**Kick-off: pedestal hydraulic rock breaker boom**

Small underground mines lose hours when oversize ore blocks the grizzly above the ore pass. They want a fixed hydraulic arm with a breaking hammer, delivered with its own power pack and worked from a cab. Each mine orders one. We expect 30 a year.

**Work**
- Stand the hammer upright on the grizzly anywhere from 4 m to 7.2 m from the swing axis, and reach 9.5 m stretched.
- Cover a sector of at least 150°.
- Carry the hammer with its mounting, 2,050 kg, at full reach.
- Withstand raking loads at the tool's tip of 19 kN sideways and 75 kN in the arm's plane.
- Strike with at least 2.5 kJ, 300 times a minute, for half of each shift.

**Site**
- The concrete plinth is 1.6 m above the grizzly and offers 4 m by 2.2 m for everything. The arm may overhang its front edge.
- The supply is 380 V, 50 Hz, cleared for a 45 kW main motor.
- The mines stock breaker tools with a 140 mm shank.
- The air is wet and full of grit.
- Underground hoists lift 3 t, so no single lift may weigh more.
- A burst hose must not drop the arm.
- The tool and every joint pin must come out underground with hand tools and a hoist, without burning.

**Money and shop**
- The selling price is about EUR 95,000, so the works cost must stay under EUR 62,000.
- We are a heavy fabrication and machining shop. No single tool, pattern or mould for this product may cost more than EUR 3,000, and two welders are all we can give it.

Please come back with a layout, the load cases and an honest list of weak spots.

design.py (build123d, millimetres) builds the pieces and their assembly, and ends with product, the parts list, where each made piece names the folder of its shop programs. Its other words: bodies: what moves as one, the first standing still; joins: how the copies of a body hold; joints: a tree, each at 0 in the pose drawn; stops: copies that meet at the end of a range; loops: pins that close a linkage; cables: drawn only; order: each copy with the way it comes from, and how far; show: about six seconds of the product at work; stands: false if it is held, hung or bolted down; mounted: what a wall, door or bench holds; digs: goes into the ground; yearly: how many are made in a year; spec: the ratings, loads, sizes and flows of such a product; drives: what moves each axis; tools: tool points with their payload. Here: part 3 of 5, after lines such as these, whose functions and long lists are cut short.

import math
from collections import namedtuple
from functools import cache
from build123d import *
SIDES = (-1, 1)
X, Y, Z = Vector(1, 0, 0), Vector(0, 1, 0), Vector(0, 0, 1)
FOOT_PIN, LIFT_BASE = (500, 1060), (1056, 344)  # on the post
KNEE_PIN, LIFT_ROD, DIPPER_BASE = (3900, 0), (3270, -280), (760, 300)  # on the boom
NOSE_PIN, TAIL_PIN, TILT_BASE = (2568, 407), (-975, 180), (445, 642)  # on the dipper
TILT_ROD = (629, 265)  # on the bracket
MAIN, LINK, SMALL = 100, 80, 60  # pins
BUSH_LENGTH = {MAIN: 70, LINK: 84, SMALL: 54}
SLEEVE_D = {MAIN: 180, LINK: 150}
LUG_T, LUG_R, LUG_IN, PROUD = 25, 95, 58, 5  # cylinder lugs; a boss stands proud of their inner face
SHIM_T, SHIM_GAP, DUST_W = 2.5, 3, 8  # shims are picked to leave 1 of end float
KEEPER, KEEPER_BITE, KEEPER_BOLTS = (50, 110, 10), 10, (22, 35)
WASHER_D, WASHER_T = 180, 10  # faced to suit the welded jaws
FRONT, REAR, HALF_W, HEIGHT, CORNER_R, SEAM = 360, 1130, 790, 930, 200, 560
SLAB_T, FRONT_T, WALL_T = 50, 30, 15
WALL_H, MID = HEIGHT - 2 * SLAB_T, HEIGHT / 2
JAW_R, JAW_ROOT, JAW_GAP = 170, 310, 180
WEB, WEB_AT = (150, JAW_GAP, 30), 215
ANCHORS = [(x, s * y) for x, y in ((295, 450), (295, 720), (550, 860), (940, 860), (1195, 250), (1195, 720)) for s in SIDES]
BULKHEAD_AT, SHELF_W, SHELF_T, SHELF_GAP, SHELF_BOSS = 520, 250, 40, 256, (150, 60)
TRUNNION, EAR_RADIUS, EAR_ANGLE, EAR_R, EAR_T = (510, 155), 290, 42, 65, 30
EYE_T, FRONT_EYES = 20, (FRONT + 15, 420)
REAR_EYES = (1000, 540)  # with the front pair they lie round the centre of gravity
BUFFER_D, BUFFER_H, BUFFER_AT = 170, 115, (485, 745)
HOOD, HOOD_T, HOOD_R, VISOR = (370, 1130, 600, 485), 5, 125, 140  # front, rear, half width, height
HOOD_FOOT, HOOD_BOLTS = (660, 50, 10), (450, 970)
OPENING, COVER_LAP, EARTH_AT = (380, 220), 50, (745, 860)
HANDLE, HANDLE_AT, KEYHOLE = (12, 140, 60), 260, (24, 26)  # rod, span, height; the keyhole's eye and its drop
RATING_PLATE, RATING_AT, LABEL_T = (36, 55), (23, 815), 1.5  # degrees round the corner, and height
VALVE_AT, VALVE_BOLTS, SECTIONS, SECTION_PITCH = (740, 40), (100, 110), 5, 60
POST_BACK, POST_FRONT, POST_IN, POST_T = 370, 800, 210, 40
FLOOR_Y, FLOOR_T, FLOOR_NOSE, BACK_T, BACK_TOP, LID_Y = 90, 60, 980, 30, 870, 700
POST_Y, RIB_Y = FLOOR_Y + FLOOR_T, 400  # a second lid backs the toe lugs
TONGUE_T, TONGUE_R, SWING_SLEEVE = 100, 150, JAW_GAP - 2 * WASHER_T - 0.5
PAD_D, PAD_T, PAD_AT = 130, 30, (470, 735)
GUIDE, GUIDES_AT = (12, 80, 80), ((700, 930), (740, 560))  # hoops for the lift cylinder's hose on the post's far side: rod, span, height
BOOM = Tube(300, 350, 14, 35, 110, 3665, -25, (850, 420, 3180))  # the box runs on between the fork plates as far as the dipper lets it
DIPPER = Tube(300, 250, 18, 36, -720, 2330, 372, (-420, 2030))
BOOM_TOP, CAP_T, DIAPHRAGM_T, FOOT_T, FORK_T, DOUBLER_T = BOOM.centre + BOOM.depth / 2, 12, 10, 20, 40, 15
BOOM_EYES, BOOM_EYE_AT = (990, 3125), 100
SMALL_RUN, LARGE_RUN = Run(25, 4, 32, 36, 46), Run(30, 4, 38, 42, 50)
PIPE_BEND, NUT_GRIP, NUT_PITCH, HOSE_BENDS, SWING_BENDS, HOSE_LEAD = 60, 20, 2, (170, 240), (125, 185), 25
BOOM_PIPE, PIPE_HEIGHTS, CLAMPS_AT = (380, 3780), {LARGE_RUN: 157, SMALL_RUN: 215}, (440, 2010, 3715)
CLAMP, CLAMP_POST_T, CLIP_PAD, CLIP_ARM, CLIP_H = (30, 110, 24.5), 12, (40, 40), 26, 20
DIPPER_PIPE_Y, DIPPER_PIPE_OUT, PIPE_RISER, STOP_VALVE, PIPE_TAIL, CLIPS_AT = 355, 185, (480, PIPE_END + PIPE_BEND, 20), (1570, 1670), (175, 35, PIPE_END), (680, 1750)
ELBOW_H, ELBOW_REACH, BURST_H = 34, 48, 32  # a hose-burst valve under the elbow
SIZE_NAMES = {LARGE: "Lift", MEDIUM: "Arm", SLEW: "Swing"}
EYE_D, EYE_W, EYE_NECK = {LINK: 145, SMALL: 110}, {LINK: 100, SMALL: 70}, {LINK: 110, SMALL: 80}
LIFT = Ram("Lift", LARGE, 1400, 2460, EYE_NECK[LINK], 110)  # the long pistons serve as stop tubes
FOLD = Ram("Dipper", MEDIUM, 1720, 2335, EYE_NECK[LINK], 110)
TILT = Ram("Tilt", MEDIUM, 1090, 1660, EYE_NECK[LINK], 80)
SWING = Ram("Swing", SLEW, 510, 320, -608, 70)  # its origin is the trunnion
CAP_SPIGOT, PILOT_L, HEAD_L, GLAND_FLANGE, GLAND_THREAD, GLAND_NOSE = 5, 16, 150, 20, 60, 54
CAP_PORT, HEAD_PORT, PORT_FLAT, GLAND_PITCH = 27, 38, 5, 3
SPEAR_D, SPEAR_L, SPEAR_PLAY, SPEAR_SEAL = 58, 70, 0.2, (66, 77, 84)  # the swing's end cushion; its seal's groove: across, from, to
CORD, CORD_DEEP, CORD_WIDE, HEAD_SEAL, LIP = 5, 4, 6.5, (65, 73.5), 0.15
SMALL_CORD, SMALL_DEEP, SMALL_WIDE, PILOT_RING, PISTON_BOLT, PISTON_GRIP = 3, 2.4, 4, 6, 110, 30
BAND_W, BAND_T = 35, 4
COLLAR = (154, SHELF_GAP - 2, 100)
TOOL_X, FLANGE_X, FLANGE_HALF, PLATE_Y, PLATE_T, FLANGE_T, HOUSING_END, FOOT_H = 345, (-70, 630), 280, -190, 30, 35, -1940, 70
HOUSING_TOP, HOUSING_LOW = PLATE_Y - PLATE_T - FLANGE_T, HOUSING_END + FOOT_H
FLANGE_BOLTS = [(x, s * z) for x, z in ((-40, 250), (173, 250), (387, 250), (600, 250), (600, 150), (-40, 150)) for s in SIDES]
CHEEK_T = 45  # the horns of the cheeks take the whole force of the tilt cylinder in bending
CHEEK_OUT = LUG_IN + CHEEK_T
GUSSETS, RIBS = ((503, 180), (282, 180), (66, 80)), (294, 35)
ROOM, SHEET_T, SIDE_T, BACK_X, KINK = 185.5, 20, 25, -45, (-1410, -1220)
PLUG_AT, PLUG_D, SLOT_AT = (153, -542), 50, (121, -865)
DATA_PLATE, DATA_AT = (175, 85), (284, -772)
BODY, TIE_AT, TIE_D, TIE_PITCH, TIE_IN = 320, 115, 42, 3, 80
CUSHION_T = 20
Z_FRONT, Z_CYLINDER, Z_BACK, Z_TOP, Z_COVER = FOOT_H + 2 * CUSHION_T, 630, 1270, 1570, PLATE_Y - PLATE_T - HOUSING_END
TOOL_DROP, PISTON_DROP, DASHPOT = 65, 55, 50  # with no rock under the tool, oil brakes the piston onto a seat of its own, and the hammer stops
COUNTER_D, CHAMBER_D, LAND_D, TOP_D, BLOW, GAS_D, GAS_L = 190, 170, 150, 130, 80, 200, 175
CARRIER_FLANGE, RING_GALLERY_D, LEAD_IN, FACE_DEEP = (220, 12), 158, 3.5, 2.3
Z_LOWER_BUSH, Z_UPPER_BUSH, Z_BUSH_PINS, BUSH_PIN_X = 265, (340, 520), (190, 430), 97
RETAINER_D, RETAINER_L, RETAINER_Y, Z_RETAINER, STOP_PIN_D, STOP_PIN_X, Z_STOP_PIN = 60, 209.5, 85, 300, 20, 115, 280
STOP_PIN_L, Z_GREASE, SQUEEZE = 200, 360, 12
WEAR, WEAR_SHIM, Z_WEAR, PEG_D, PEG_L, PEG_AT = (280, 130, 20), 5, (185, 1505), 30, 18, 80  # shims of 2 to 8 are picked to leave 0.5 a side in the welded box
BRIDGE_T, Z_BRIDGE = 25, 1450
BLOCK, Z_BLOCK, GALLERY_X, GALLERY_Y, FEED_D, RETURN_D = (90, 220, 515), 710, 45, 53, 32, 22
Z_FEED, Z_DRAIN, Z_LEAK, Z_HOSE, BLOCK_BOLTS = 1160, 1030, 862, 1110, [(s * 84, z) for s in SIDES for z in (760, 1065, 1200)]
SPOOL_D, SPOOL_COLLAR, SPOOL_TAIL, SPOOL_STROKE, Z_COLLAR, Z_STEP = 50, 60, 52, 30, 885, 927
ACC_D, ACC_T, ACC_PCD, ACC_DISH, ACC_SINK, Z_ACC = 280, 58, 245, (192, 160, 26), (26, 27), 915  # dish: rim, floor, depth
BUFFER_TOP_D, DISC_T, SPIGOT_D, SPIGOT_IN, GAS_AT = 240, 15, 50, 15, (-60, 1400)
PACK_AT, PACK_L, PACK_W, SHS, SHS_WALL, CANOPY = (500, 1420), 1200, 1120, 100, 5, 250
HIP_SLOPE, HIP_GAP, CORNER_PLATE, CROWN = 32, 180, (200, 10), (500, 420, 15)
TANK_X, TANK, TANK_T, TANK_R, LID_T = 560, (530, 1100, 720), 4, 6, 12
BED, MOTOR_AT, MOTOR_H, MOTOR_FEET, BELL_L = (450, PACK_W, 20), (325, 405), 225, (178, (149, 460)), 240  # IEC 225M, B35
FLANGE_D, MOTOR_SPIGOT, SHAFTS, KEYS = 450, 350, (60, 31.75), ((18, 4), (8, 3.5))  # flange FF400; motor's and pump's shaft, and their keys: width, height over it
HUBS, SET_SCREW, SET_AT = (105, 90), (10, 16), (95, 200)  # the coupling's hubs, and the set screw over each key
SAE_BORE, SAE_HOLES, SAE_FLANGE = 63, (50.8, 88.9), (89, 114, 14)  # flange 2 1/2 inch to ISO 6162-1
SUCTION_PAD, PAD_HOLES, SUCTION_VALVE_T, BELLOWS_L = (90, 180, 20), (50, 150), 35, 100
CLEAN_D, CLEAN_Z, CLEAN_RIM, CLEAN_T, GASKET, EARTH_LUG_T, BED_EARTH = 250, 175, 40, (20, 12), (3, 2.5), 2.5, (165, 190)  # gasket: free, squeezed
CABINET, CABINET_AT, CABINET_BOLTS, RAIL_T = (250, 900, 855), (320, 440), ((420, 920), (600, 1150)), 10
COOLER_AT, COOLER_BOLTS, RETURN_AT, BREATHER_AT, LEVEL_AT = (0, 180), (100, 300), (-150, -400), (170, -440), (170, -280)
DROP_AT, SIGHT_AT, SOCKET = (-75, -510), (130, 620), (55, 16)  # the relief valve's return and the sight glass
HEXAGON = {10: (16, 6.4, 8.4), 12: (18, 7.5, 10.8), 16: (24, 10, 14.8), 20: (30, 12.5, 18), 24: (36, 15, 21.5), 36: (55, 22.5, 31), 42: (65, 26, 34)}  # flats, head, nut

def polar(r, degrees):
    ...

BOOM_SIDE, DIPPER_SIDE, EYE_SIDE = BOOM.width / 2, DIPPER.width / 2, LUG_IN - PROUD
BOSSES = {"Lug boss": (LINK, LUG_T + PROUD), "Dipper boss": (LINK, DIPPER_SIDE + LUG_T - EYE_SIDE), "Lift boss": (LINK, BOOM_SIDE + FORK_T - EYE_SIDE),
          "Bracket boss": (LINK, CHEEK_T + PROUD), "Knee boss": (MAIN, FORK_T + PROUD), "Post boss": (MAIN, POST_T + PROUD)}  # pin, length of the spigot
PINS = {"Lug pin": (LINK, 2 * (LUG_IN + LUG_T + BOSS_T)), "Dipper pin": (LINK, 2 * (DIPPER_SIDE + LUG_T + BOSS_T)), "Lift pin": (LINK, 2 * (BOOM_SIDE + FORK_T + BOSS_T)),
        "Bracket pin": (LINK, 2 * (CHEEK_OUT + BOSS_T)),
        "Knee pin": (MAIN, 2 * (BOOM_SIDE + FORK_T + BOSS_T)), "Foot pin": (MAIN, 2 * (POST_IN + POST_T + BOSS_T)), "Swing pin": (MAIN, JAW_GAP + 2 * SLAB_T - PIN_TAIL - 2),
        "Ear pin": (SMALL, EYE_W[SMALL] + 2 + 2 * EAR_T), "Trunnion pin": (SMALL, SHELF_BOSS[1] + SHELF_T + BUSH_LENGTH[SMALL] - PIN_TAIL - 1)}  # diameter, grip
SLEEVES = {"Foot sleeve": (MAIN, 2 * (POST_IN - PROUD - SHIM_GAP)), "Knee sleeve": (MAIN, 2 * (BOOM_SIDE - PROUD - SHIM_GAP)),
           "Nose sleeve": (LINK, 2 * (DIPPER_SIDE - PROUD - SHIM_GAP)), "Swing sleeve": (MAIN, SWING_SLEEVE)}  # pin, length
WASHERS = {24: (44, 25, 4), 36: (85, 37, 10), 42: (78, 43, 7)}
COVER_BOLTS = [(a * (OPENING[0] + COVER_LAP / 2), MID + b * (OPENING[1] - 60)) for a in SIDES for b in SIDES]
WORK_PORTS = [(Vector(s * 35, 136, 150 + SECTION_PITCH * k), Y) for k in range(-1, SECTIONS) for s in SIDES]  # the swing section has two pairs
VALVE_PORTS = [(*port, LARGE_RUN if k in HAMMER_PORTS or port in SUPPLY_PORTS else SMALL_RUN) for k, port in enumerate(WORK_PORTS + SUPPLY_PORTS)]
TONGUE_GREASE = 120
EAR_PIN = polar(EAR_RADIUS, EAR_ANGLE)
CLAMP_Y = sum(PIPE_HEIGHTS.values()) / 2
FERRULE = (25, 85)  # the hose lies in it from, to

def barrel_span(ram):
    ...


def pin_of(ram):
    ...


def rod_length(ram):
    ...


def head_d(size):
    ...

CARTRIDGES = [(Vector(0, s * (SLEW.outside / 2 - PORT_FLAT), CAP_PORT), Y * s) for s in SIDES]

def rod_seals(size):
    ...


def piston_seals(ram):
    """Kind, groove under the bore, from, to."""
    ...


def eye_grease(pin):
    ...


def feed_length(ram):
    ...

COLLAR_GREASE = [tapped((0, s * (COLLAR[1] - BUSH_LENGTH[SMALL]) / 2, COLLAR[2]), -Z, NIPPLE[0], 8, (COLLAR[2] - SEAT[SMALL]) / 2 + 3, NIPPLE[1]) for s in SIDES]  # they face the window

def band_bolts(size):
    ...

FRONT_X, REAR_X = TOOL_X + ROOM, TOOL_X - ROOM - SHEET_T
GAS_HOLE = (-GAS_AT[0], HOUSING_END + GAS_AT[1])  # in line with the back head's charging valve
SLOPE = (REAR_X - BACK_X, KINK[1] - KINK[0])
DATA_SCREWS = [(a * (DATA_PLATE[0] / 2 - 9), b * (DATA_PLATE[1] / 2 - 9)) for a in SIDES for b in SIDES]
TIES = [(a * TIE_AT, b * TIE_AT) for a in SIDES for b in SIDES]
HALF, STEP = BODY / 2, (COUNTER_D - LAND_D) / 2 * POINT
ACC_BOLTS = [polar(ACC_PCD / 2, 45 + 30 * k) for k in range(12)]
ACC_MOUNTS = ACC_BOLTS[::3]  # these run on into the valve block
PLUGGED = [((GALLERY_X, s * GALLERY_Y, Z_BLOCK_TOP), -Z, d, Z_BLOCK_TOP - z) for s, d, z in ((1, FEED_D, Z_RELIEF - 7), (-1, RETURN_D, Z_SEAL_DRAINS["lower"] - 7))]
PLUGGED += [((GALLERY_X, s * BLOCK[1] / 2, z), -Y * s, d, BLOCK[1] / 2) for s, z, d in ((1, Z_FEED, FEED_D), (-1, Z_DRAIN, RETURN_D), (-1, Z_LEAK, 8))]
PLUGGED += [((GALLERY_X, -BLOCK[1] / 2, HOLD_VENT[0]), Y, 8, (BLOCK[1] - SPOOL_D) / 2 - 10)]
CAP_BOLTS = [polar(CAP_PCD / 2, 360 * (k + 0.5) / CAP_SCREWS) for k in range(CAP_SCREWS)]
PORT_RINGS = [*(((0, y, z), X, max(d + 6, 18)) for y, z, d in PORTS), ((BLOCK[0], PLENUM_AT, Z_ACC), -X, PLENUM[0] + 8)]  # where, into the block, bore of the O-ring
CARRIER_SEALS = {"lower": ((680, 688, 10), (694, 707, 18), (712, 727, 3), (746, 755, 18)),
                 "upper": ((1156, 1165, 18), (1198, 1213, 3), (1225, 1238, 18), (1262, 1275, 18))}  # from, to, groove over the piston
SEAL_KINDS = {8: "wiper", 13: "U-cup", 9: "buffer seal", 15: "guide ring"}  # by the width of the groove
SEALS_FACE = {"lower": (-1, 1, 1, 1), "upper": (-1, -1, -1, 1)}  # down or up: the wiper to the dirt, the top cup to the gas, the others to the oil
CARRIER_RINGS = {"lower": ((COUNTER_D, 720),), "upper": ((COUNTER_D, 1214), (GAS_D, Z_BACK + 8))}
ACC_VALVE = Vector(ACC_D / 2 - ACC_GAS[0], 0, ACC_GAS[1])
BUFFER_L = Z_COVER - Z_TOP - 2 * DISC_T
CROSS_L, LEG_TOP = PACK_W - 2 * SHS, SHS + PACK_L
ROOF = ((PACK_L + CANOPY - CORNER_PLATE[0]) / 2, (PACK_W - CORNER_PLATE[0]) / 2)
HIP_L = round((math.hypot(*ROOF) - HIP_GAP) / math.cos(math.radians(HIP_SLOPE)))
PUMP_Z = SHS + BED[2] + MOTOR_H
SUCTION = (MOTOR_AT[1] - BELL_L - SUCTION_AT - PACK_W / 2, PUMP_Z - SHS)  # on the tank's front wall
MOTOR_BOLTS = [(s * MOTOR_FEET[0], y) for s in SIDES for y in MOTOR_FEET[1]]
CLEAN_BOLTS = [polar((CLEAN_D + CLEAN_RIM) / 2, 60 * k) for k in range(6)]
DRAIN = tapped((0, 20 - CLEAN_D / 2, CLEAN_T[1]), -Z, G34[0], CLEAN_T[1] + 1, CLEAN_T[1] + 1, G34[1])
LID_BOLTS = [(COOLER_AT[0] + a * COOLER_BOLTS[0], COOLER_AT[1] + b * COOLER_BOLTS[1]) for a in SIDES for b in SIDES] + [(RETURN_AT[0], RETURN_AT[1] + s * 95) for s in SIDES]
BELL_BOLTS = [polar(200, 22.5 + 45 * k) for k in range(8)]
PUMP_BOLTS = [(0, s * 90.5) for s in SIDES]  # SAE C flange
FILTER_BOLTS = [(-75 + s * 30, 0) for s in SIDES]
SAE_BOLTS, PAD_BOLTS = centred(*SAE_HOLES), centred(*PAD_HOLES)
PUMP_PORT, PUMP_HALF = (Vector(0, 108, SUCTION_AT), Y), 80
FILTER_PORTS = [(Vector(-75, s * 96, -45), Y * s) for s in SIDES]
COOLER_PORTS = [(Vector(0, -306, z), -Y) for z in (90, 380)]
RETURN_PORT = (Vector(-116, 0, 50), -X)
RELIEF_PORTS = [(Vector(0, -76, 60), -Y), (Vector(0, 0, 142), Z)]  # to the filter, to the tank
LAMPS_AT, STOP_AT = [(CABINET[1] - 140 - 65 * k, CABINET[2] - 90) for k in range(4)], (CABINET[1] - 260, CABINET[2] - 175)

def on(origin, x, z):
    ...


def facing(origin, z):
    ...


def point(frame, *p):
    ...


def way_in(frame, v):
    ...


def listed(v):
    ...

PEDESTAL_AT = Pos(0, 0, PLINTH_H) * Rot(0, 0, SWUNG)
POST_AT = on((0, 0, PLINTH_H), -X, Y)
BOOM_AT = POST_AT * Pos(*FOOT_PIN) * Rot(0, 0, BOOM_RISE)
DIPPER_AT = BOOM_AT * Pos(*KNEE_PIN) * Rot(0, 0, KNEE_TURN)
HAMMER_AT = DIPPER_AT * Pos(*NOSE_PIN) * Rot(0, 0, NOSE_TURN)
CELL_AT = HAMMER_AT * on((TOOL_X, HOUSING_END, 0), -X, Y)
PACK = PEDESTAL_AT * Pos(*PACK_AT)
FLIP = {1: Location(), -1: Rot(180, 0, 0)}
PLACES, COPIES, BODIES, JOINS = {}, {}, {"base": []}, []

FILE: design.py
class Stage:
    """A group that is built aside, on one body and in one frame."""

    def __init__(self, name, body, frame, steps=None):
        self.name, self.body, self.frame, self.steps = name, body, frame, [] if steps is None else steps

    def seen_from(self, body, frame):
        return Stage(self.name, body, frame, self.steps)

    def step(self, what, way, travel, path=None):
        move = {"path": [listed(way_in(self.frame, v)) for v in path]} if path else {"from": listed(way.normalized()), "travel": travel}
        self.steps.append({"put": [what], **move})

    def put(self, piece, at, way=None, travel=120, path=None, in_place=None, **joins):
        """way: where it comes from, in the stage's frame; along its own z if left out."""
        place = self.frame * at
        PLACES.setdefault(piece, []).append(place)
        copy = f"{piece}-{len(PLACES[piece])}"
        COPIES[copy] = (self.body, place)
        BODIES.setdefault(self.body, []).append(copy)
        JOINS.extend([copy, other, how] for how, others in joins.items() for other in ([others] if isinstance(others, str) else others))
        if in_place:
            self.steps.append({"put": [copy], "in_place": in_place})
        else:
            self.step(copy, way_in(place, Z) if way is None else way_in(self.frame, way), travel, path)
        return copy

    def with_last(self, piece, at, **joins):
        """The moving part of the bought unit that was just put."""
        copy = self.put(piece, at, **joins)
        self.steps.pop()
        self.steps[-1]["put"].append(copy)
        return copy

    def take(self, group, way=Z, travel=600, path=None):
        self.steps.append({"group": group.name, "steps": group.steps})
        self.step("@" + group.name, way_in(self.frame, way), travel, path)


def level(y):
    return on((0, y, 0), X, Y)


def across(x):
    return on((x, 0, 0), -Z, X)


def beside(side, inner, t):
    return Pos(0, 0, inner if side > 0 else -inner - t)


def upright(side, inner, t, z=0):
    return on((0, inner + t if side > 0 else -inner, z), X, -Y)


PIN_NAMES = {MAIN: "Main", LINK: "Link", SMALL: "Swing"}


def fit_bushes(stage, host, centre, pin, length, nipple):
    offset = length / 2 - DUST_W - BUSH_LENGTH[pin] / 2
    for s in SIDES if offset else (1,):
        stage.put(f"{PIN_NAMES[pin]} bush", centre * FLIP[s] * Pos(0, 0, offset), press=host)
    for s in SIDES:
        stage.put(f"{PIN_NAMES[pin]} dust seal", centre * FLIP[s] * Pos(0, 0, length / 2 - DUST_W + 0.5), travel=40, press=host)
    stage.put("Grease nipple", nipple, travel=30)


def fit_sleeve(stage, name, centre, hosts):
    sleeve = stage.put(name, centre, travel=SLEEVES[name][1] + 50, weld=hosts)
    return sleeve, centre, *SLEEVES[name], centre * facing(X * SLEEVE_D[SLEEVES[name][0]] / 2, X)


def fit_bosses(stage, name, at, face, angle, *pairs):
    return [stage.put(name, Pos(*at, s * face) * Rot(0, 0, angle) * FLIP[s], travel=BOSSES[name][1] + 40, weld=hosts) for s, *hosts in zip(SIDES, *pairs)]


def fit_pin(stage, name, head, **way):
    d, grip = PINS[name]
    pin = stage.put(name, head, travel=grip + 60, **way)
    keeper = head * Pos(d / 2, 0, 0)
    stage.put("Keeper", keeper, path=[way_in(keeper, X * 20), way_in(keeper, Z * 60)])
    for s in SIDES:
        stage.put("Bolt M12x25", keeper * Pos(KEEPER_BOLTS[0], s * KEEPER_BOLTS[1], KEEPER[2]), travel=45)
    return pin

def pin_joint(stage, name, at, angle, inner, shim_way):
    d, grip = PINS[name]
    for s in SIDES:
        stage.put(f"{PIN_NAMES[d]} shim", Pos(*at) * FLIP[s] * Pos(0, 0, inner / 2 + 0.25), Vector(*polar(1, shim_way)), 260)
    return fit_pin(stage, name, Pos(*at, -grip / 2) * Rot(0, 0, angle) * FLIP[-1])


def fit_hose_end(stage, at, run=SMALL_RUN, travel=40, **joins):
    return stage.put(("large " * (run is LARGE_RUN) + "tube " * bool(joins) + "hose end").capitalize(), at, travel=travel, **joins)


def fit_earth(stage, at):
    lug = stage.put("Earth lug", at, travel=40)
    stage.put("Bolt M12x20", at * Pos(0, 0, EARTH_LUG_T), travel=45)
    return lug


def build_ram(ram, label, base, tip, across_way, cap_port, cap_outlet, head_port, bands=()):
    """A whole cylinder between two pins. Ports lie at angles about its axis."""
    size, kind, pin = ram.size, SIZE_NAMES[ram.size], pin_of(ram)
    along, length, (start, end) = (tip - base).normalized(), (tip - base).length, barrel_span(ram)
    frame, made = on(base, across_way.cross(along), along), {"length": length, "along": along, "base": base, "tip": tip, "ram": ram, "across": across_way}
    shell, inner = Stage(f"{label} cylinder", f"{label} barrel", frame), Stage(f"{label} rod", f"{label} rod", frame)

    def fit_eye(stage, name, z, toward, host):
        at = on((0, -EYE_W[pin] / 2, z), toward, Y)
        piece = stage.put(name, at, -toward, weld=host)
        return piece, at * Pos(0, 0, EYE_W[pin] / 2) * Rot(0, 0, 180), pin, EYE_W[pin], at * facing(eye_grease(pin).at, -X)

    foot = length - EYE_NECK[pin] - rod_length(ram)
    made["rod"] = inner.put(f"{ram.name} rod", Pos(0, 0, foot))
    fit_bushes(inner, *fit_eye(inner, "Swing eye" if ram is SWING else "Rod eye", length, -Z, made["rod"]))
    gland = Stage(f"{label} gland", shell.body, frame * Pos(0, 0, end))
    made["gland"] = gland.put(f"{kind} gland", Location())
    for seal, _, z0, _ in rod_seals(size):
        gland.put(f"{kind} {seal}", Pos(0, 0, z0 + 0.25), in_place="opened")
    gland.put(f"{kind} head seal", Pos(0, 0, HEAD_SEAL[0] + 0.25), in_place="opened")
    inner.take(gland, -Z, end + HEAD_L + GLAND_FLANGE - foot + 50)
    piston = Stage(f"{label} piston", inner.body, frame * Pos(0, 0, foot - ram.piston))
    made["piston"] = piston.put("Dipper piston" if ram is FOLD else f"{kind} piston", Location())
    for seal, _, z0, _ in piston_seals(ram):
        piston.put(f"{kind} {seal}", Pos(0, 0, z0 + 0.25), in_place="opened")
    piston.put("Swing pilot O-ring" if ram is SWING else "Pilot O-ring", Pos(0, 0, ram.piston + PILOT_RING + SMALL_WIDE / 2), in_place="opened")
    inner.take(piston, -Z, 100)
    inner.put(f"Cap screw M{size.bolt}x{PISTON_BOLT}", Pos(0, 0, foot - PISTON_GRIP) * FLIP[-1], travel=260)

    made["barrel"] = shell.put(f"{ram.name} barrel", Pos(0, 0, start))
    if ram is SWING:
        collar = shell.put("Trunnion collar", Pos(0, 0, -COLLAR[2] / 2), travel=200, weld=made["barrel"])
    shell.put(f"{kind} head", Pos(0, 0, end) * Rot(0, 0, head_port), weld=made["barrel"])
    cap = Pos(0, 0, ram.neck) * Rot(0, 0, cap_port)
    made["cap"] = shell.put(f"{kind} cap", cap, -Z, weld=made["barrel"])
    if ram is SWING:
        shell.put("Spear seal", cap * Pos(0, 0, SPEAR_SEAL[1] + 0.25), in_place="opened")
        for name, seat in zip(("Cushion relief", "Cushion needle"), CARTRIDGES):
            shell.put(name, cap * facing(*seat), travel=50)
        for s, grease in zip(SIDES, COLLAR_GREASE):
            shell.put("Swing bush", facing(Y * grease.at[1], Y * s), press=collar)
            shell.put("Grease nipple", Pos(0, grease.at[1], COLLAR[2] / 2), travel=30)
    else:
        fit_bushes(shell, *fit_eye(shell, "Link eye", 0, Z, made["cap"]))
    shell.take(inner, Z, end + HEAD_L - foot + 150)
    rear = Rot(0, 0, cap_port) * on((size.outside / 2 - PORT_FLAT, 0, ram.neck + CAP_PORT), cap_outlet, X)
    front = Rot(0, 0, head_port) * on((head_d(size) / 2 - PORT_FLAT, 0, end + HEAD_PORT), -Z, X)
    outlet = facing((ELBOW_REACH, 0, ELBOW_H), X)
    if ram is not SWING:
        for port in (rear, front):
            shell.put("Burst valve", port, travel=40)
        rear, front = (port * Pos(0, 0, BURST_H) for port in (rear, front))
    shell.put("Elbow", rear, travel=40)
    made["push"] = fit_hose_end(shell, rear * outlet)
    elbow = shell.put("Elbow" if ram is SWING else "Tube elbow", front, travel=40)
    if ram is SWING:
        made["pull"] = fit_hose_end(shell, front * outlet)
    else:
        feed = shell.put(f"{ram.name} feed pipe", front * outlet, travel=60, crimp=elbow)
        for z in bands:
            band = shell.seen_from(shell.body, frame * Pos(0, 0, z) * Rot(0, 0, head_port))
            for s in SIDES:
                band.put(f"{kind} band", FLIP[s], Y * s, 150, clamp=[made["barrel"], feed])
            for x in band_bolts(size):
                band.put("Bolt M10x25", facing((x, BAND_T + 1, 0), Y))
                band.put("Nut M10", facing((x, -BAND_T - 1, 0), -Y))
        made["pull"] = fit_hose_end(shell, front * outlet * Pos(0, 0, feed_length(ram)), crimp=feed)
    RAMS[label] = made
    return shell


def build_pedestal():
    s = Stage("pedestal", "base", PEDESTAL_AT)
    base = s.put("Base plate", Location())
    front = s.put("Front wall", on((FRONT + FRONT_T, 0, 0), -Y, -X), Z, weld=base)
    bulkheads = [s.put("Bulkhead", upright(k, BULKHEAD_AT, WALL_T), Z, 900, weld=[base, front]) for k in SIDES]
    for k in SIDES:
        shelf, at = Stage(f"shelf {k + 1}", "base", PEDESTAL_AT), Pos(0, 0, MID + k * SHELF_GAP / 2) * FLIP[k]
        copy = shelf.put("Shelf", at, weld=[front, *bulkheads])
        for side in SIDES:
            shelf.put("Trunnion boss", at * Pos(TRUNNION[0], side * TRUNNION[1], SHELF_T), weld=copy)
        s.take(shelf, X, 800)
    rear = s.put("Rear wall", on((REAR - WALL_T, 0, 0), Y, X), weld=[base, *bulkheads])
    walls = [s.put("Side wall", on(((FRONT + REAR) / 2, k * HALF_W, MID), X, -Y * k), Y * k, 400, weld=[base, front, rear]) for k in SIDES]
    low_webs = [s.put("Jaw web", upright(k, WEB_AT, WEB[2], SLAB_T), Z, 900, weld=[base, front]) for k in SIDES]
    s.put("Jaw plate", Pos(0, 0, SLAB_T + JAW_GAP), -X, 600, weld=[front, *low_webs])
    jaw = s.put("Jaw plate", Pos(0, 0, HEIGHT - 2 * SLAB_T - JAW_GAP), -X, 600, weld=front)
    webs = [s.put("Jaw web", upright(k, WEB_AT, WEB[2], HEIGHT - SLAB_T - JAW_GAP), Z, 250, weld=[jaw, front]) for k in SIDES]
    deck = s.put("Deck", Pos(0, 0, HEIGHT - SLAB_T), weld=[front, rear, *walls, *webs])
    for k in SIDES:
        s.put("Lifting eye", on((FRONT_EYES[0], k * FRONT_EYES[1], HEIGHT), Y, X), Z, weld=deck)
        s.put("Lifting eye", Pos(REAR_EYES[0], 0) * upright(k, REAR_EYES[1], EYE_T, HEIGHT), Z, weld=deck)
    corner = Pos(FRONT + CORNER_R, CORNER_R - HALF_W, RATING_AT[1]) * Rot(0, 0, RATING_AT[0] + RATING_PLATE[0])
    s.put("Rating plate", corner * on((-CORNER_R - LABEL_T, 0, 0), Y, X), -X, glue=walls[0])
    for k in SIDES:
        buffer = facing((FRONT, k * BUFFER_AT[0], BUFFER_AT[1]), -X)
        s.put("Swing buffer", buffer)
        s.put("Cap screw M20x50", buffer * Pos(0, 0, 25), travel=160)
    return s


def build_post():
    s = Stage("post", "post", POST_AT)
    floor = s.put("Post floor", level(FLOOR_Y))
    back = s.put("Post back", across(POST_BACK), Y, weld=floor)
    front = s.put("Post front", across(POST_FRONT - 10 - LUG_T), Y, 800, weld=floor)
    lids = [s.put("Post lid", level(y), travel=550, weld=[back, front]) for y in (RIB_Y, LID_Y)]
    sides = [s.put("Post side", beside(k, POST_IN, POST_T), Z * k, weld=[floor, back, front, *lids]) for k in SIDES]
    lugs = [s.put("Toe lug", beside(k, LUG_IN, LUG_T), X, 300, weld=[floor, front]) for k in SIDES]
    fit_bosses(s, "Lug boss", LIFT_BASE, LUG_IN + LUG_T, KEEPERS["lift base"], lugs)
    fit_bosses(s, "Post boss", FOOT_PIN, POST_IN + POST_T, KEEPERS["foot"], sides)
    for k, side in zip(SIDES, sides):
        s.put("Post doubler", beside(k, POST_IN + POST_T, 12), Z * k, weld=[side, floor])
        s.put("Stop pad", Pos(*PAD_AT, k * (POST_IN + POST_T)) * FLIP[k], weld=side)
        s.put("Stop rib", on((0, PAD_AT[1] + k * TONGUE_T / 2, k * (POST_IN + POST_T)), X, -Y * k), Z * k, weld=side)
    for x, y in GUIDES_AT:
        s.put("Hose guide", Pos(x - GUIDE[1] / 2, y, POST_IN + POST_T), weld=sides[1])
    for k in SIDES:
        s.put("Swing ear", level(MID + k * (EYE_W[SMALL] / 2 + 1) - EAR_T * (k < 0)), -X, 400, weld=back)
    sleeves = []
    for y in SWING_LEVELS:
        centre = level(y + WASHER_T + SWING_SLEEVE / 2)
        tongue = s.put("Tongue", centre * Pos(0, 0, -TONGUE_T / 2), -X, 200, weld=back)
        sleeves.append((s.put("Swing sleeve", centre * Rot(0, 0, TONGUE_GREASE), travel=180, weld=tongue), centre * Rot(0, 0, TONGUE_GREASE)))
    for sleeve, centre in sleeves:
        fit_bushes(s, sleeve, centre, MAIN, SWING_SLEEVE, centre * facing(X * TONGUE_R, X))
    return s


def build_tube(s, name, tube):
    along = on((0, tube.centre, 0), Y, X)
    copy = s.put(f"{name} tube", along)
    for x in tube.diaphragms:
        s.put(f"{name} diaphragm", along * Pos(0, 0, x), X if 2 * x > tube.start + tube.end else -X, 800, weld=copy)
    for k, x in zip(SIDES, (tube.start - CAP_T, tube.end)):
        s.put(f"{name} cap", along * Pos(0, 0, x), X * k, weld=copy)
    return copy


def build_boom():
    s = Stage("boom", "boom", BOOM_AT)
    tube = build_tube(s, "Boom", BOOM)
    feet = [s.put("Foot plate", beside(k, BOOM_SIDE, FOOT_T), Z * k, weld=tube) for k in SIDES]
    forks = [s.put("Fork plate", beside(k, BOOM_SIDE, FORK_T), Z * k, weld=tube) for k in SIDES]
    lugs = [s.put("Boom lug", beside(k, LUG_IN, LUG_T), Y, 300, weld=tube) for k in SIDES]
    inner = [s.put("Lift lug", beside(k, LUG_IN, LUG_T), -Y, 300, weld=tube) for k in SIDES]
    sleeve = fit_sleeve(s, "Foot sleeve", Rot(0, 0, 130), feet)
    knees = fit_bosses(s, "Knee boss", KNEE_PIN, BOOM_SIDE + FORK_T, KEEPERS["knee"], forks)
    fit_bosses(s, "Lift boss", LIFT_ROD, BOOM_SIDE + FORK_T, KEEPERS["lift rod"], forks, inner)
    fit_bosses(s, "Lug boss", DIPPER_BASE, LUG_IN + LUG_T, KEEPERS["dipper base"], lugs)
    for k, foot, fork, knee in zip(SIDES, feet, forks, knees):
        s.put("Knee doubler", beside(k, BOOM_SIDE + FORK_T, DOUBLER_T), Z * k, weld=[fork, knee])
        for x in BOOM_EYES:
            s.put("Lifting eye", Pos(x, BOOM_TOP) * beside(k, BOOM_EYE_AT, EYE_T), Y, weld=tube)
        for x, host in zip(CLAMPS_AT, (foot, tube, fork)):
            s.put("Long clamp post" if host == tube else "Clamp post", Pos(x, 0) * beside(k, BOOM_SIDE, CLAMP_POST_T), Z * k, weld=host)
    fit_bushes(s, *sleeve)
    out = BOOM_SIDE + CLAMP_POST_T + CLAMP[2] + 0.5
    for k in SIDES:
        clamps = [Pos(x, CLAMP_Y, k * out) * Rot(0, 90 - 90 * k, 0) for x in CLAMPS_AT]
        under = [s.put("Clamp half", at * Rot(0, 180, 0), Z * k) for at in clamps]
        pipes = [s.put(name, facing((BOOM_PIPE[0], y, k * out), X), Z * k, clamp=under) for name, y in zip(("Boom pipe", "Tilt pipe"), PIPE_HEIGHTS.values())]
        for at in clamps:
            s.put("Clamp half", at, clamp=pipes)
            s.put("Bolt M10x60", at * Pos(0, 0, CLAMP[2] + 0.5))
        for line, (run, y), host in zip(("hammer", "tilt"), PIPE_HEIGHTS.items(), pipes):
            for end, x, way in zip(("foot", "knee"), BOOM_PIPE, (-X, X)):
                ENDS[line, end, k] = fit_hose_end(s, facing((x, y, k * out), way), run, crimp=host)
    return s


def build_dipper():
    s = Stage("dipper", "dipper", DIPPER_AT)
    tube = build_tube(s, "Dipper", DIPPER)
    sides = [s.put("Dipper side", beside(k, DIPPER_SIDE, LUG_T), Z * k, weld=tube) for k in SIDES]
    noses = [s.put("Nose plate", beside(k, DIPPER_SIDE, LUG_T), Z * k, weld=tube) for k in SIDES]
    sleeve = fit_sleeve(s, "Knee sleeve", Rot(0, 0, -110), sides)
    for at, key, lug, way, hosts in ((TAIL_PIN, "tail", "Tail lug", -X, [tube, "Dipper cap-1"]), (TILT_BASE, "tilt base", "Tilt lug", Y, tube)):
        inner = [s.put(lug, beside(k, LUG_IN, LUG_T), way, 400, weld=hosts) for k in SIDES]
        fit_bosses(s, "Dipper boss", at, DIPPER_SIDE + LUG_T, KEEPERS[key], sides, inner)
    fit_bosses(s, "Lug boss", NOSE_PIN, DIPPER_SIDE + LUG_T, KEEPERS["nose"], noses)
    pads = {k: [Pos(x, DIPPER_PIPE_Y + CLIP_ARM, k * DIPPER_SIDE) * FLIP[k] * Rot(0, 0, 180 * (k > 0)) for x in CLIPS_AT] for k in SIDES}
    for at in pads[-1] + pads[1]:
        s.put("Clip pad", at, weld=tube)
    fit_bushes(s, *sleeve)
    for k in SIDES:
        line = Stage(f"dipper line {k + 1}", "dipper", DIPPER_AT * Pos(0, DIPPER_PIPE_Y, k * DIPPER_PIPE_OUT))
        valve = line.put("Stop valve", Pos(STOP_VALVE[0], 0) * FLIP[k])
        riser = Rot(k * PIPE_RISER[2], 0, 0) * Pos(*PIPE_RISER[:2]) * Rot(0, 0, -90)
        tail = Pos(STOP_VALVE[1], 0) * FLIP[-1]
        pipes = [line.put("Dipper pipe", riser, -X, crimp=valve), line.put("Tail pipe", tail, X, crimp=valve)]
        ENDS["hammer", "riser", k] = fit_hose_end(line, riser * facing((0, 0, 0), -X), LARGE_RUN, crimp=pipes[0])
        bend = tail * Pos(PIPE_TAIL[0], PIPE_BEND) * Rot(0, 0, PIPE_TAIL[1])
        ENDS["hammer", "nose", k] = fit_hose_end(line, bend * facing((PIPE_TAIL[2], -PIPE_BEND, 0), X), LARGE_RUN, crimp=pipes[1])
        clips = [at * Pos(0, 0, CLIP_PAD[1] + CLIP_H) for at in pads[k]]
        for at, host in zip(clips, pipes):
            s.put("Pipe clip", at * Rot(0, 180, 0), Z * k, clamp=host)
        s.take(line, Z * k, 200)
        for at, host in zip(clips, pipes):
            s.put("Pipe clip", at, clamp=host)
            s.put("Bolt M10x60", at * Pos(0, 0, CLIP_H))
    return s


def build_bracket():
    s = Stage("bracket", "hammer", HAMMER_AT)
    base = s.put("Bracket plate", level(PLATE_Y - PLATE_T))
    cheeks = [s.put("Bracket cheek", beside(k, LUG_IN, CHEEK_T), Y, 300, weld=base) for k in SIDES]
    s.put("Bracket front", across(590), weld=[base, *cheeks])
    for k, cheek in zip(SIDES, cheeks):
        for x, h in GUSSETS:
            s.put("Gusset" if h > 100 else "Low gusset", on((x + k * SHEET_T / 2, PLATE_Y, 0), Z * k, -X * k), Z * k, 250, weld=[base, cheek])
    sleeve = fit_sleeve(s, "Nose sleeve", Rot(0, 0, 180), cheeks)
    fit_bosses(s, "Bracket boss", TILT_ROD, CHEEK_OUT, KEEPERS["tilt rod"], cheeks)
    fit_bushes(s, *sleeve)
    return s


def build_cell():
    s = Stage("cell", "hammer", CELL_AT)
    here = Location()
    head = s.put("Front head", here)
    for bush, z in zip(("Upper bush", "Lower bush"), reversed(Z_BUSH_PINS)):
        s.put(bush, here, -Z, 480)
        s.put("Stop pin", facing((BUSH_PIN_X, -STOP_PIN_L / 2, z), Y), travel=BODY + 20, press=head)
    for spot in TIES:
        s.put("Tie rod", Pos(*spot, Z_CYLINDER - TIE_IN))
    carriers = {}
    for which, grooves in CARRIER_SEALS.items():
        c = carriers[which] = Stage(f"{which} carrier", "hammer", CELL_AT)
        c.put(f"{which.title()} carrier", here)
        for (z0, z1, _), way in zip(grooves, SEALS_FACE[which]):
            c.put(f"{which.title()} {SEAL_KINDS[z1 - z0]}", Pos(0, 0, (z0 + z1) / 2) * FLIP[-way] * Pos(0, 0, (z0 - z1) / 2 + 0.25), in_place="opened")
        for d, z in CARRIER_RINGS[which]:
            c.put("Carrier O-ring" if d == COUNTER_D else "Gas O-ring", Pos(0, 0, z + CORD_WIDE / 2), in_place="opened")
    s.take(carriers["lower"], Z, 1050)
    s.put("Hammer cylinder", here, travel=1050)
    s.seen_from("piston", CELL_AT).put("Hammer piston", Pos(0, 0, -PISTON_DROP), travel=1150)
    s.take(carriers["upper"], Z, 520)
    s.put("Back head", here, travel=400)
    for spot in TIES:
        s.put("Washer M42", Pos(*spot, Z_TOP))
        s.put("Nut M42", Pos(*spot, Z_TOP + WASHERS[TIE_D][2]))
    s.put("Gas valve", facing((HALF, *GAS_AT), X))
    v = Stage("hammer valve", "hammer", CELL_AT * Pos(HALF, 0, 0))
    v.put("Valve block", here)
    v.seen_from("spool", v.frame).put("Spool", Pos(GALLERY_X, 0, -SPOOL_STROKE), -Z, 420)
    cap = Stage("valve cap", "hammer", v.frame * Pos(GALLERY_X, 0, Z_BLOCK))
    cap.put("Valve cap", here)
    cap.put("Valve O-ring", Pos(0, 0, 10), in_place="opened")
    v.take(cap, -Z, 160)
    for x, y in CAP_BOLTS:
        v.put("Cap screw M8x30", Pos(GALLERY_X + x, y, Z_BLOCK - 20) * FLIP[-1])
    for at, along, d, _ in PLUGGED:
        v.put("Large screw plug" if d == FEED_D else "Screw plug", facing(at, -along))
    for at, along, bore in PORT_RINGS:
        v.put(f"Port O-ring {bore}", facing(at, along) * Pos(0, 0, FACE_DEEP / 2), -along, 30)
    s.take(v, X, 200)
    for y, z in BLOCK_BOLTS:
        s.put("Cap screw M16x110", facing((HALF + BLOCK[0], y, z), X), travel=160)
    accumulator = on((HALF + BLOCK[0], 0, Z_ACC), Y, X)
    s.put("Accumulator body", accumulator)
    s.put("Accumulator diaphragm", accumulator * Pos(0, 0, ACC_T))
    cover = accumulator * Pos(0, 0, 2 * ACC_T) * Rot(0, 0, 90) * FLIP[-1]  # its valve points up, into the housing's hose window
    s.put("Accumulator cover", cover, X)
    for spot in ACC_BOLTS:
        s.put("Cap screw M16x110" if spot in ACC_MOUNTS else "Cap screw M16x55", accumulator * Pos(*spot, 2 * ACC_T - ACC_SINK[1]), travel=140)
    s.put("Gas valve", cover * facing(ACC_VALVE, X))
    for k in SIDES:
        s.put("Adaptor", facing((HALF + BLOCK[0], k * GALLERY_Y, Z_HOSE), X))
    return s


def build_hammer():
    s = Stage("hammer", "hammer", HAMMER_AT)
    cell = s.seen_from("hammer", CELL_AT)
    foot = cell.put("Housing foot", Location())
    faces = {(k, z): Rot(0, 0, 90 * k) * on((ROOM, 0, z), Y, -X) for z in Z_WEAR for k in range(4)}
    bridged = faces.pop((0, Z_WEAR[1]))

    def pegged(name, at, seats):
        wall = Stage(f"{name.lower()} {len(PLACES.get(name, []))}", "hammer", HAMMER_AT)
        copy = wall.put(name, at)
        for face in seats:
            for k in SIDES:
                wall.seen_from("hammer", CELL_AT).put("Peg", face * Pos(k * PEG_AT, 0, 0), weld=copy)
        return wall, copy

    def fit_wall(name, at, quarter, way):
        wall, copy = pegged(name, at, [face for (k, _), face in faces.items() if k == quarter])
        if way.Z:
            wall.put("Bridge seat", beside(way.Z, ROOM - SHEET_T, SHEET_T), -way, weld=copy)
        s.take(wall, way, 400)
        JOINS.append([copy, foot, "weld"])
        return copy

    front, rear = fit_wall("Housing front", across(FRONT_X), 2, X), fit_wall("Housing rear", across(REAR_X), 0, -X)
    sides = [fit_wall("Housing side", beside(k, ROOM, SIDE_T), 2 - k, Z * k) for k in SIDES]
    JOINS.extend([side, wall, "weld"] for side in sides for wall in (front, rear))
    lean = math.degrees(math.atan2(*SLOPE))
    s.put("Housing slope", Pos(REAR_X, KINK[0]) * Rot(0, 0, lean) * Pos(0, 2) * across(0), -Vector(*polar(1, lean)), 200, weld=sides)
    back = s.put("Housing back", across(BACK_X), -X, weld=sides)
    flange = s.put("Housing flange", level(HOUSING_TOP), weld=[front, *sides])
    for k, side in zip(SIDES, sides):
        for x, name in zip(RIBS, ("Housing rib", "Long housing rib")):
            s.put(name, on((x + k * SHEET_T / 2, HOUSING_TOP, k * (ROOM + SIDE_T)), Z * k, -X * k), Z * k, weld=[side, flange])
    for k in range(2):
        cell.put("Cushion", Pos(0, 0, FOOT_H + k * CUSHION_T), travel=1750)
    pads = (("Wear shim", Location()), ("Wear plate", Pos(0, 0, WEAR_SHIM)))
    for face in faces.values():
        for name, at in pads:
            cell.put(name, face * at, path=[way_in(face, Z * 60), Z * 1700])
    cell.take(build_cell(), Z, 1800)
    bridge, _ = pegged("Bridge", across(TOOL_X - ROOM - BRIDGE_T), [bridged])
    for name, at in pads:
        bridge.seen_from("hammer", CELL_AT).put(name, bridged * at)
    s.take(bridge, Y, 400)
    cell.put("Top buffer", Pos(0, 0, Z_TOP), travel=250)
    guide = Stage("buffer guide", "hammer", CELL_AT)
    disc = guide.put("Buffer plate", Pos(0, 0, Z_TOP + BUFFER_L))
    guide.put("Buffer spigot", Pos(0, 0, Z_TOP - SPIGOT_IN), -Z, weld=disc, press="Top buffer-1")
    cell.take(guide, Z, 250)
    cell.put("Sliding disc", Pos(0, 0, Z_COVER - DISC_T))
    s.take(build_bracket(), Y, 200)
    for x, z in FLANGE_BOLTS:
        s.put("Bolt M24x110", facing((x, PLATE_Y, z), Y), travel=120)
        s.put("Washer M24", facing((x, HOUSING_TOP, z), -Y), travel=50)
        s.put("Lock nut M24", facing((x, HOUSING_TOP - WASHERS[24][2], z), -Y), travel=45)
    cell.seen_from("tool", CELL_AT).put("Tool", Pos(0, 0, -TOOL_DROP), -Z, 700)
    for k in SIDES:
        cell.put("Retainer", facing((0, k * RETAINER_Y, Z_RETAINER), -X), travel=400)
    for k in SIDES:
        cell.put("Stop pin", facing((k * STOP_PIN_X, -STOP_PIN_L / 2, Z_STOP_PIN), Y), travel=420, press="Front head-1")
        s.put("Housing plug", Pos(*PLUG_AT, k * (ROOM + SIDE_T)) * FLIP[k], press=sides[k > 0])
        ENDS["hammer", "valve", k] = fit_hose_end(cell, facing((HALF + BLOCK[0] + 36, k * GALLERY_Y, Z_HOSE), X), LARGE_RUN, 200)
    s.put("Housing plug", across(BACK_X) * Pos(*GAS_HOLE) * FLIP[-1], press=back)
    cell.put("Grease nipple", facing((HALF, 0, Z_GREASE), X), travel=80)
    label = Pos(*DATA_AT, -ROOM - SIDE_T) * FLIP[-1]
    s.put("Data plate", label)
    for spot in DATA_SCREWS:
        s.put("Button screw M5x10", label * Pos(*spot, LABEL_T), travel=30)
    return s


def build_hood():
    s = Stage("hood", "base", PEDESTAL_AT * Pos(0, 0, HEIGHT))
    top = s.put("Hood top", on((0, 0, HOOD[3]), X, -Z))
    for k in SIDES:
        side = s.put("Hood side", upright(k, HOOD[2] - HOOD_T, HOOD_T), Y * k, weld=top)
        s.put("Hood foot", Pos(0, k * (HOOD[2] + HOOD_FOOT[1] / 2), 0), Y * k, weld=side)
    return s


TANK_AT = Pos(TANK_X + TANK[0] / 2, PACK_W / 2, SHS)
LID_AT = TANK_AT * Pos(0, 0, TANK[2] + LID_T)
SHAFT_AT, FILTER_AT = on((*MOTOR_AT, PUMP_Z), X, -Y), Pos(SHS / 2, 0, 1050) * Rot(0, 0, 90)
CABINET_PLACE = Pos(0, *CABINET_AT)

def build_pack():
    s, half = Stage("power pack", "base", PACK), SHS / 2
    rows, cross = (half, PACK_W - half), lambda x, z: on((x, SHS, z), X, Y)
    sills = [s.put("Pack beam", on((0, y, half), Y, X), Z) for y in rows[:1]]
    ties = [s.put("Pack tie", cross(x, half), Z, weld=sills[0]) for x in (half, MOTOR_AT[0], TANK_X + half, PACK_L - half)]
    sills.append(s.put("Pack beam", on((0, rows[1], half), Y, X), Y, weld=ties))
    legs = [[s.put("Pack beam", Pos(x, y, SHS), weld=sill) for x in (half, PACK_L - half)] for y, sill in zip(rows, sills)]
    s.put("Motor bed", Pos(0, 0, SHS), travel=1300, weld=[*sills, ties[1]])
    for z in CABINET_BOLTS[1]:
        s.put("Cabinet rail", on((0, 0, z), Y, X), -X, 200, weld=[legs[0][0], legs[1][0]])
    rails = [s.put("Pack rail", on((-CANOPY, y, LEG_TOP + half), Y, X), Z, weld=pair) for y, pair in zip(rows, legs)]
    for x in (half - CANOPY, PACK_L - half):
        s.put("Pack tie", cross(x, LEG_TOP + half), Z, 200, weld=rails)
    roof, hips = Pos((PACK_L - CANOPY) / 2, PACK_W / 2, LEG_TOP + SHS), []
    for a in SIDES:
        for b, rail in zip(SIDES, rails):
            corner = roof * Pos(a * ROOF[0], b * ROOF[1], 0)
            seat = s.put("Corner plate", corner, weld=rail)
            hips.append(s.put("Hip", corner * Pos(0, 0, CORNER_PLATE[1]) * Rot(0, 0, math.degrees(math.atan2(-b * ROOF[1], -a * ROOF[0]))) * Rot(0, 90 - HIP_SLOPE, 0), Z, weld=seat))
    apex = roof * Pos(0, 0, CORNER_PLATE[1] + HIP_L * math.sin(math.radians(HIP_SLOPE)))
    crown = s.put("Crown", apex, weld=hips)
    s.put("Lifting eye", apex * on((10, 0, CROWN[2]), -Y, -X), Z, weld=crown)
    s.put("Filter bracket", FILTER_AT, -Y, weld=legs[0][0])

    drive = Stage("motor and pump", "base", PACK * SHAFT_AT)
    turning = drive.seen_from("rotor", drive.frame)
    drive.seen_from("base", PACK).put("Motor", Pos(*MOTOR_AT, PUMP_Z))
    over_key = [facing(Vector(d / 2 + over + SET_SCREW[1], 0, z), X) for d, (_, over), z in zip(SHAFTS, KEYS, SET_AT)]
    turning.with_last("Motor shaft", Location())
    turning.put("Coupling", Location())
    turning.put("Set screw", over_key[0], travel=40)
    drive.put("Bell housing", Location(), travel=300)
    for spot in BELL_BOLTS:
        drive.put("Bolt M16x60", Pos(*spot, 20), travel=70)
        drive.put("Nut M16", Pos(*spot, -22) * FLIP[-1], path=[-Z * 20, Vector(*spot) / 2])
    drive.put("Pump", Pos(0, 0, BELL_L))
    turning.with_last("Pump shaft", Location())
    turning.put("Set screw", over_key[1], travel=120)
    for spot in PUMP_BOLTS:
        drive.put("Bolt M16x40", Pos(*spot, BELL_L + 18), path=[Z * 42, Y * math.copysign(150, spot[1])])
    relief = Pos(0, 0, BELL_L) * on(PUMP_PORT[0], X, PUMP_PORT[1])
    drive.put("Relief valve", relief, travel=40)
    for name, port in zip(("pump", "relief"), RELIEF_PORTS):
        ENDS[name] = fit_hose_end(drive, relief * facing(*port), LARGE_RUN)
    s.take(drive, -Y, 1300)
    for x, y in MOTOR_BOLTS:
        s.put("Bolt M16x45", Pos(MOTOR_AT[0] + x, MOTOR_AT[1] + y, SHS + BED[2] + 25), path=[Z * 47, X * math.copysign(400, x)])
    ENDS["pack earth"] = fit_earth(s.seen_from("base", PACK * Pos(*BED_EARTH, SHS + BED[2])), Rot(0, 0, 180))

    cabinet = Stage("cabinet", "base", PACK * CABINET_PLACE)
    cabinet.put("Cabinet", Location())
    for name, spot in [*(("Signal lamp", spot) for spot in LAMPS_AT), ("Stop button", STOP_AT)]:
        cabinet.put(name, facing((-CABINET[0], *spot), -X))
    s.take(cabinet, -X, 400)
    for k, y in zip(SIDES, CABINET_BOLTS[0]):
        for z in CABINET_BOLTS[1]:
            s.put("Bolt M12x30", facing((RAIL_T, y, z), X), path=[X * 125, Y * k * 600])

    tank = Stage("tank", "base", PACK * TANK_AT)
    shell = tank.put("Tank shell", Location())
    front = tank.put("Tank front", on((-TANK[0] / 2, 0, 0), Y, X), -X, weld=shell)
    baffle = tank.put("Tank baffle", on((0, 0, 0), Y, X), Z, 800, weld=shell)
    outlet = on((-TANK[0] / 2, *SUCTION), -Y, -X)
    tank.put("Suction pipe", outlet * FLIP[-1], -X, 470, weld=[front, baffle])
    tank.put("Suction pad", outlet, weld=front)
    ends = [tank.put(name, upright(k, TANK[1] / 2 - TANK_T, TANK_T), Y * k, weld=[shell, front]) for k, name in zip(SIDES, ("Tank end", "Tank service end"))]
    tank.put("Tank lid", Pos(0, 0, TANK[2]), weld=[shell, front, *ends])
    opening = on((0, TANK[1] / 2, CLEAN_Z), -X, Y)
    tank.put("Cleaning rim", opening, weld=ends[1])
    sight = facing((SIGHT_AT[0], -TANK[1] / 2, SIGHT_AT[1]), -Y)
    tank.put("Tank socket", sight, weld=ends[0])
    tank.put("Sight glass", sight * Pos(0, 0, SOCKET[1]), travel=30)
    tank.put("Suction valve", outlet * Pos(0, 0, SUCTION_PAD[2]))
    outlet *= Pos(0, 0, SUCTION_PAD[2] + SUCTION_VALVE_T)
    for spot in PAD_BOLTS:
        tank.put("Bolt M12x50", outlet * Pos(*spot), travel=60)
    tank.put("Cleaning gasket", opening * Pos(0, 0, CLEAN_T[0]))
    cover = opening * Pos(0, 0, CLEAN_T[0] + GASKET[1])
    tank.put("Cleaning cover", cover)
    for spot in CLEAN_BOLTS:
        tank.put("Bolt M12x30", cover * Pos(*spot, CLEAN_T[1]), travel=45)
    tank.put("Screw plug", cover * Pos(DRAIN.at), travel=30)
    lid = tank.seen_from("base", PACK * LID_AT)
    lid.put("Return filter", Pos(*RETURN_AT), travel=450)
    lid.put("Cooler", Pos(*COOLER_AT))
    for k, spot in enumerate(LID_BOLTS):
        lid.put("Bolt M12x25", Pos(*spot, 10 if k < 4 else 12), travel=45)
    lid.put("Breather", Pos(*BREATHER_AT))
    lid.put("Level switch", Pos(*LEVEL_AT), travel=400)
    lid.put("Drop pipe", Pos(*DROP_AT), travel=500)
    for name, at, port in (("drop", DROP_AT, (Z * 36, Z)), ("return", RETURN_AT, RETURN_PORT), ("cooler in", COOLER_AT, COOLER_PORTS[0]), ("cooler out", COOLER_AT, COOLER_PORTS[1])):
        ENDS[name] = fit_hose_end(lid, Pos(*at) * facing(*port), LARGE_RUN)
    s.take(tank, -Y, 1300)
    JOINS.extend([shell, sill, "weld"] for sill in sills)

    bellows = TANK_AT * outlet
    s.put("Suction hose", bellows, -Y, 300)
    for end in (bellows, bellows * Pos(0, 0, BELLOWS_L) * FLIP[-1]):
        for x, y in SAE_BOLTS:
            s.put("Bolt M12x30", end * Pos(x, y, SAE_FLANGE[2]), path=[way_in(end, Z * 32), way_in(end, Y * y)])
    s.put("Pressure filter", FILTER_AT, -Y)
    for spot in FILTER_BOLTS:
        s.put("Bolt M12x25", FILTER_AT * Pos(*spot, 10), travel=45)
    for name, port in zip(("filter in", "filter out"), FILTER_PORTS):
        ENDS[name] = fit_hose_end(s, FILTER_AT * facing(*port), LARGE_RUN)
    return s


def build_all():
    site = Stage("site", "base", PEDESTAL_AT)
    post, boom, dipper, hammer = (site.seen_from(*seen) for seen in (("post", POST_AT), ("boom", BOOM_AT), ("dipper", DIPPER_AT), ("hammer", HAMMER_AT)))
    for spot in ANCHORS:
        site.put("Anchor", Pos(*spot))
    site.take(build_pedestal())
    for spot in ANCHORS:
        site.put("Washer M36", Pos(*spot, SLAB_T))
        for k in range(2):
            site.put("Nut M36", Pos(*spot, SLAB_T + WASHERS[36][2] + k * HEXAGON[36][2]))
    for k, label in zip(SIDES, ("left swing", "right swing")):
        ear = point(POST_AT, EAR_PIN[0], MID, k * EAR_PIN[1])
        ram = build_ram(SWING, label, point(PEDESTAL_AT, TRUNNION[0], k * TRUNNION[1], MID), ear, Z, 90, Z, 90 + 90 * k)
        site.seen_from("base", ram.frame).take(ram, Z, 1200)
        for up in SIDES:
            fit_pin(site, "Trunnion pin", Pos(TRUNNION[0], k * TRUNNION[1], MID + up * (SHELF_GAP / 2 + SHELF_T + SHELF_BOSS[1])) * FLIP[up])
    post.take(build_post(), X, 900)
    for z in SWING_LEVELS:
        for lift in (0, WASHER_T + SWING_SLEEVE):
            site.put("Thrust washer", Pos(0, 0, z + lift), -Y, 500)
    fit_pin(site, "Swing pin", Pos(0, 0, SWING_LEVELS[0] + JAW_GAP + SLAB_T), path=[Z * 1000])
    fit_pin(site, "Swing pin", Pos(0, 0, HEIGHT))
    for k in SIDES:
        fit_pin(post, "Ear pin", level(MID + PINS["Ear pin"][1] / 2) * Pos(EAR_PIN[0], -k * EAR_PIN[1]) * Rot(0, 0, k * 10), path=[Y * 145, Z * k * 300])

    lift = build_ram(LIFT, "lift", point(POST_AT, *LIFT_BASE), point(BOOM_AT, *LIFT_ROD), Y, 180, Y, 50, (720,))
    site.seen_from("post", lift.frame).take(lift, Z, 400)
    pin_joint(post, "Lug pin", LIFT_BASE, KEEPERS["lift base"], EYE_W[LINK], -40)
    boom.take(build_boom(), Y, 700)
    pin_joint(post, "Foot pin", FOOT_PIN, KEEPERS["foot"], SLEEVES["Foot sleeve"][1], 150)
    pin_joint(boom, "Lift pin", LIFT_ROD, KEEPERS["lift rod"], EYE_W[LINK], -90)
    fold = build_ram(FOLD, "dipper", point(BOOM_AT, *DIPPER_BASE), point(DIPPER_AT, *TAIL_PIN), Y, 0, -Z, 90, (600,))
    boom.take(fold, Y, 400)
    pin_joint(boom, "Lug pin", DIPPER_BASE, KEEPERS["dipper base"], EYE_W[LINK], 180)
    boom.take(build_dipper(), X, 700)
    pin_joint(boom, "Knee pin", KNEE_PIN, KEEPERS["knee"], SLEEVES["Knee sleeve"][1], 90)
    pin_joint(dipper, "Dipper pin", TAIL_PIN, KEEPERS["tail"], EYE_W[LINK], 180)
    tilt = build_ram(TILT, "tilt", point(DIPPER_AT, *TILT_BASE), point(HAMMER_AT, *TILT_ROD), Y, -18, -Z, 90, (560,))
    dipper.take(tilt, Y, 400)
    pin_joint(dipper, "Dipper pin", TILT_BASE, KEEPERS["tilt base"], EYE_W[LINK], 180)
    hammer.take(build_hammer(), -Y, 500)
    pin_joint(dipper, "Dipper pin", NOSE_PIN, KEEPERS["nose"], SLEEVES["Nose sleeve"][1], -90)
    pin_joint(hammer, "Bracket pin", TILT_ROD, KEEPERS["tilt rod"], EYE_W[LINK], 0)

    valve = Pos(*VALVE_AT, HEIGHT)
    site.put("Valve bank", valve)
    for a in SIDES:
        for b in SIDES:
            site.put("Bolt M12x30", valve * Pos(a * VALVE_BOLTS[0], b * VALVE_BOLTS[1], 15), travel=45)
    for k, (at, along, run) in enumerate(VALVE_PORTS):
        ENDS["valve", k] = fit_hose_end(site, valve * facing(at, along), run)
    site.take(build_hood(), Z, 600)
    for x in HOOD_BOLTS:
        for k in SIDES:
            site.put("Bolt M12x25", Pos(x, k * (HOOD[2] + HOOD_FOOT[1] / 2), HEIGHT + HOOD_FOOT[2]), travel=45)
    cover = on((REAR, 0, 0), Y, X)
    lid = Stage("rear cover", "base", PEDESTAL_AT * cover)
    sheet = lid.put("Rear cover", Location())
    for k in SIDES:
        lid.put("Handle", Pos(k * HANDLE_AT, MID - HANDLE[1] / 2) * Rot(0, 0, 90), weld=sheet)
    site.take(lid, X, 200)
    for spot in COVER_BOLTS:
        site.put("Bolt M12x20", cover * Pos(*spot, HOOD_T), travel=45)
    site.take(build_pack(), Y, 1000)
    ENDS["pedestal earth"] = fit_earth(site, Pos(*EARTH_AT, SLAB_T) * Rot(0, 0, 90))
    return site.steps


KEEPERS = {"foot": 290, "knee": 180, "nose": 180, "lift base": 180, "lift rod": 110, "dipper base": 250, "tail": 30, "tilt base": 230, "tilt rod": 215}  # on which side of its pin each lies
SWING_LEVELS = (SLAB_T, HEIGHT - SLAB_T - JAW_GAP)
RAMS, ENDS = {}, {}
ORDER = build_all()


# ---- Hoses and cables

FRAMES = {"base": PEDESTAL_AT, "post": POST_AT, "boom": BOOM_AT, "dipper": DIPPER_AT, "hammer": HAMMER_AT}


def via(body, *spots, frame=None, way=None):
    frame = frame or FRAMES[body]
    return [(body, point(frame, *spot), *[way_in(frame, Vector(way or X).normalized())] * bool(way)) for spot in spots]


def mouth(copy):
    body, place = COPIES[copy]
    return body, place, FERRULE[0] + 10, FERRULE[1] + 5


def gland_at(frame, at, way):
    return "base", frame * facing(at, way), -15, 10


def line(d, start, between, end, finish="black rubber"):
    """It leaves and enters each fitting straight."""
    def straight(fitting, sign):
        body, place, inside, outside = fitting
        return [(body, point(place, 0, 0, z), way_in(place, Z * sign)) for z in (inside, outside)[::sign]]

    spots = [*straight(start, 1), *between, *(straight(end, -1) if end else [])]
    through = []
    for k, (body, at, *way) in enumerate(spots):
        after = (spots[k + 1][1] - at).normalized() if k + 1 < len(spots) else Vector()
        through.append([body, listed(at), listed(way[0] if way else ((at - spots[k - 1][1]).normalized() + after).normalized())])
    return {"d": d, "finish": finish, "through": through}


def hose(start, between, end):
    return line((LARGE_RUN if start.startswith("Large") else SMALL_RUN).hose, mouth(start), between, mouth(end))


BOWS = {  # on the post, by work port: slack for the boom at its lowest and the swing at either end
    5: ((190, 1270, 0), (340, 1340, 20), (480, 1310, 290), (620, 1175, 345)),
    6: ((75, 1365, -195), (155, 1370, -300), (285, 1340, -330)),
    7: ((380, 1625, 145), (330, 1625, 550), (350, 1235, 475)),
    8: ((80, 1450, -250), (210, 1420, -330), (450, 1350, -240)),
    9: ((55, 1290, -170), (-10, 1495, -195), (20, 1555, 80)),
    10: ((30, 1515, -195), (135, 1600, -495), (530, 1530, -480), (675, 1565, -225)),
    11: ((55, 1540, -165), (190, 1565, -390), (440, 1590, -370), (640, 1440, 35)),
}


def from_valve(port, between, end):
    """Out of a work port, round under the hood, and over the swing axis, where it is free to bend."""
    (x, y, z), outer = WORK_PORTS[port][0], port % 2
    r, x, y, z = HOSE_BENDS[outer], VALVE_AT[0] + x, VALVE_AT[1] + y + FERRULE[1] + HOSE_LEAD, HEIGHT + z
    turn = via("base", (x, y, z), way=Y) + via("base", (x - 0.293 * r, y + 0.707 * r, z), way=Y - X) + via("base", (x - r, y + r, z), way=-X)
    turn += via("base", (40, 130 + 80 * outer, z + 25 + 6 * (port // 2)), way=(-1, -0.5, 0.15))
    return hose(ENDS["valve", port], turn + via("post", *BOWS.get(port, ())) + between, end)


SWING_WAYS = {  # under the deck, by work port
    0: ((740, 400, 770), (755, 325, 585)),
    1: ((750, 295, 715), (770, 185, 630)),
    2: ((690, 330, 730), (690, -10, 795), (730, -200, 670)),
    3: ((790, 340, 735), (760, 45, 780), (760, -130, 680)),
}


def to_swing(port, label, which):
    """Down through the deck to a swing cylinder."""
    x, y, z = WORK_PORTS[port][0]
    x, y, z, r = VALVE_AT[0] + x, VALVE_AT[1] + y + FERRULE[1] + HOSE_LEAD, HEIGHT + z, SWING_BENDS[port // 2]
    down = via("base", (x, y, z), way=Y) + via("base", (x, y + 0.707 * r, z - 0.293 * r), way=Y - Z) + via("base", (x, y + r, z - r), way=-Z)
    return hose(ENDS["valve", port], down + via("base", *SWING_WAYS[port]), RAMS[label][which])


def round_the_back(k):
    return via("base", (1150, -60 - 80 * k, 990 - 20 * k), (1320 - 50 * k, -430 - 60 * k, 880), (1350 - 50 * k, -620 - 40 * k, 450), (1450 - 60 * k, -420, 60), (1470 - 60 * k, 200, 25), (1410 - 70 * k, 900, 25))
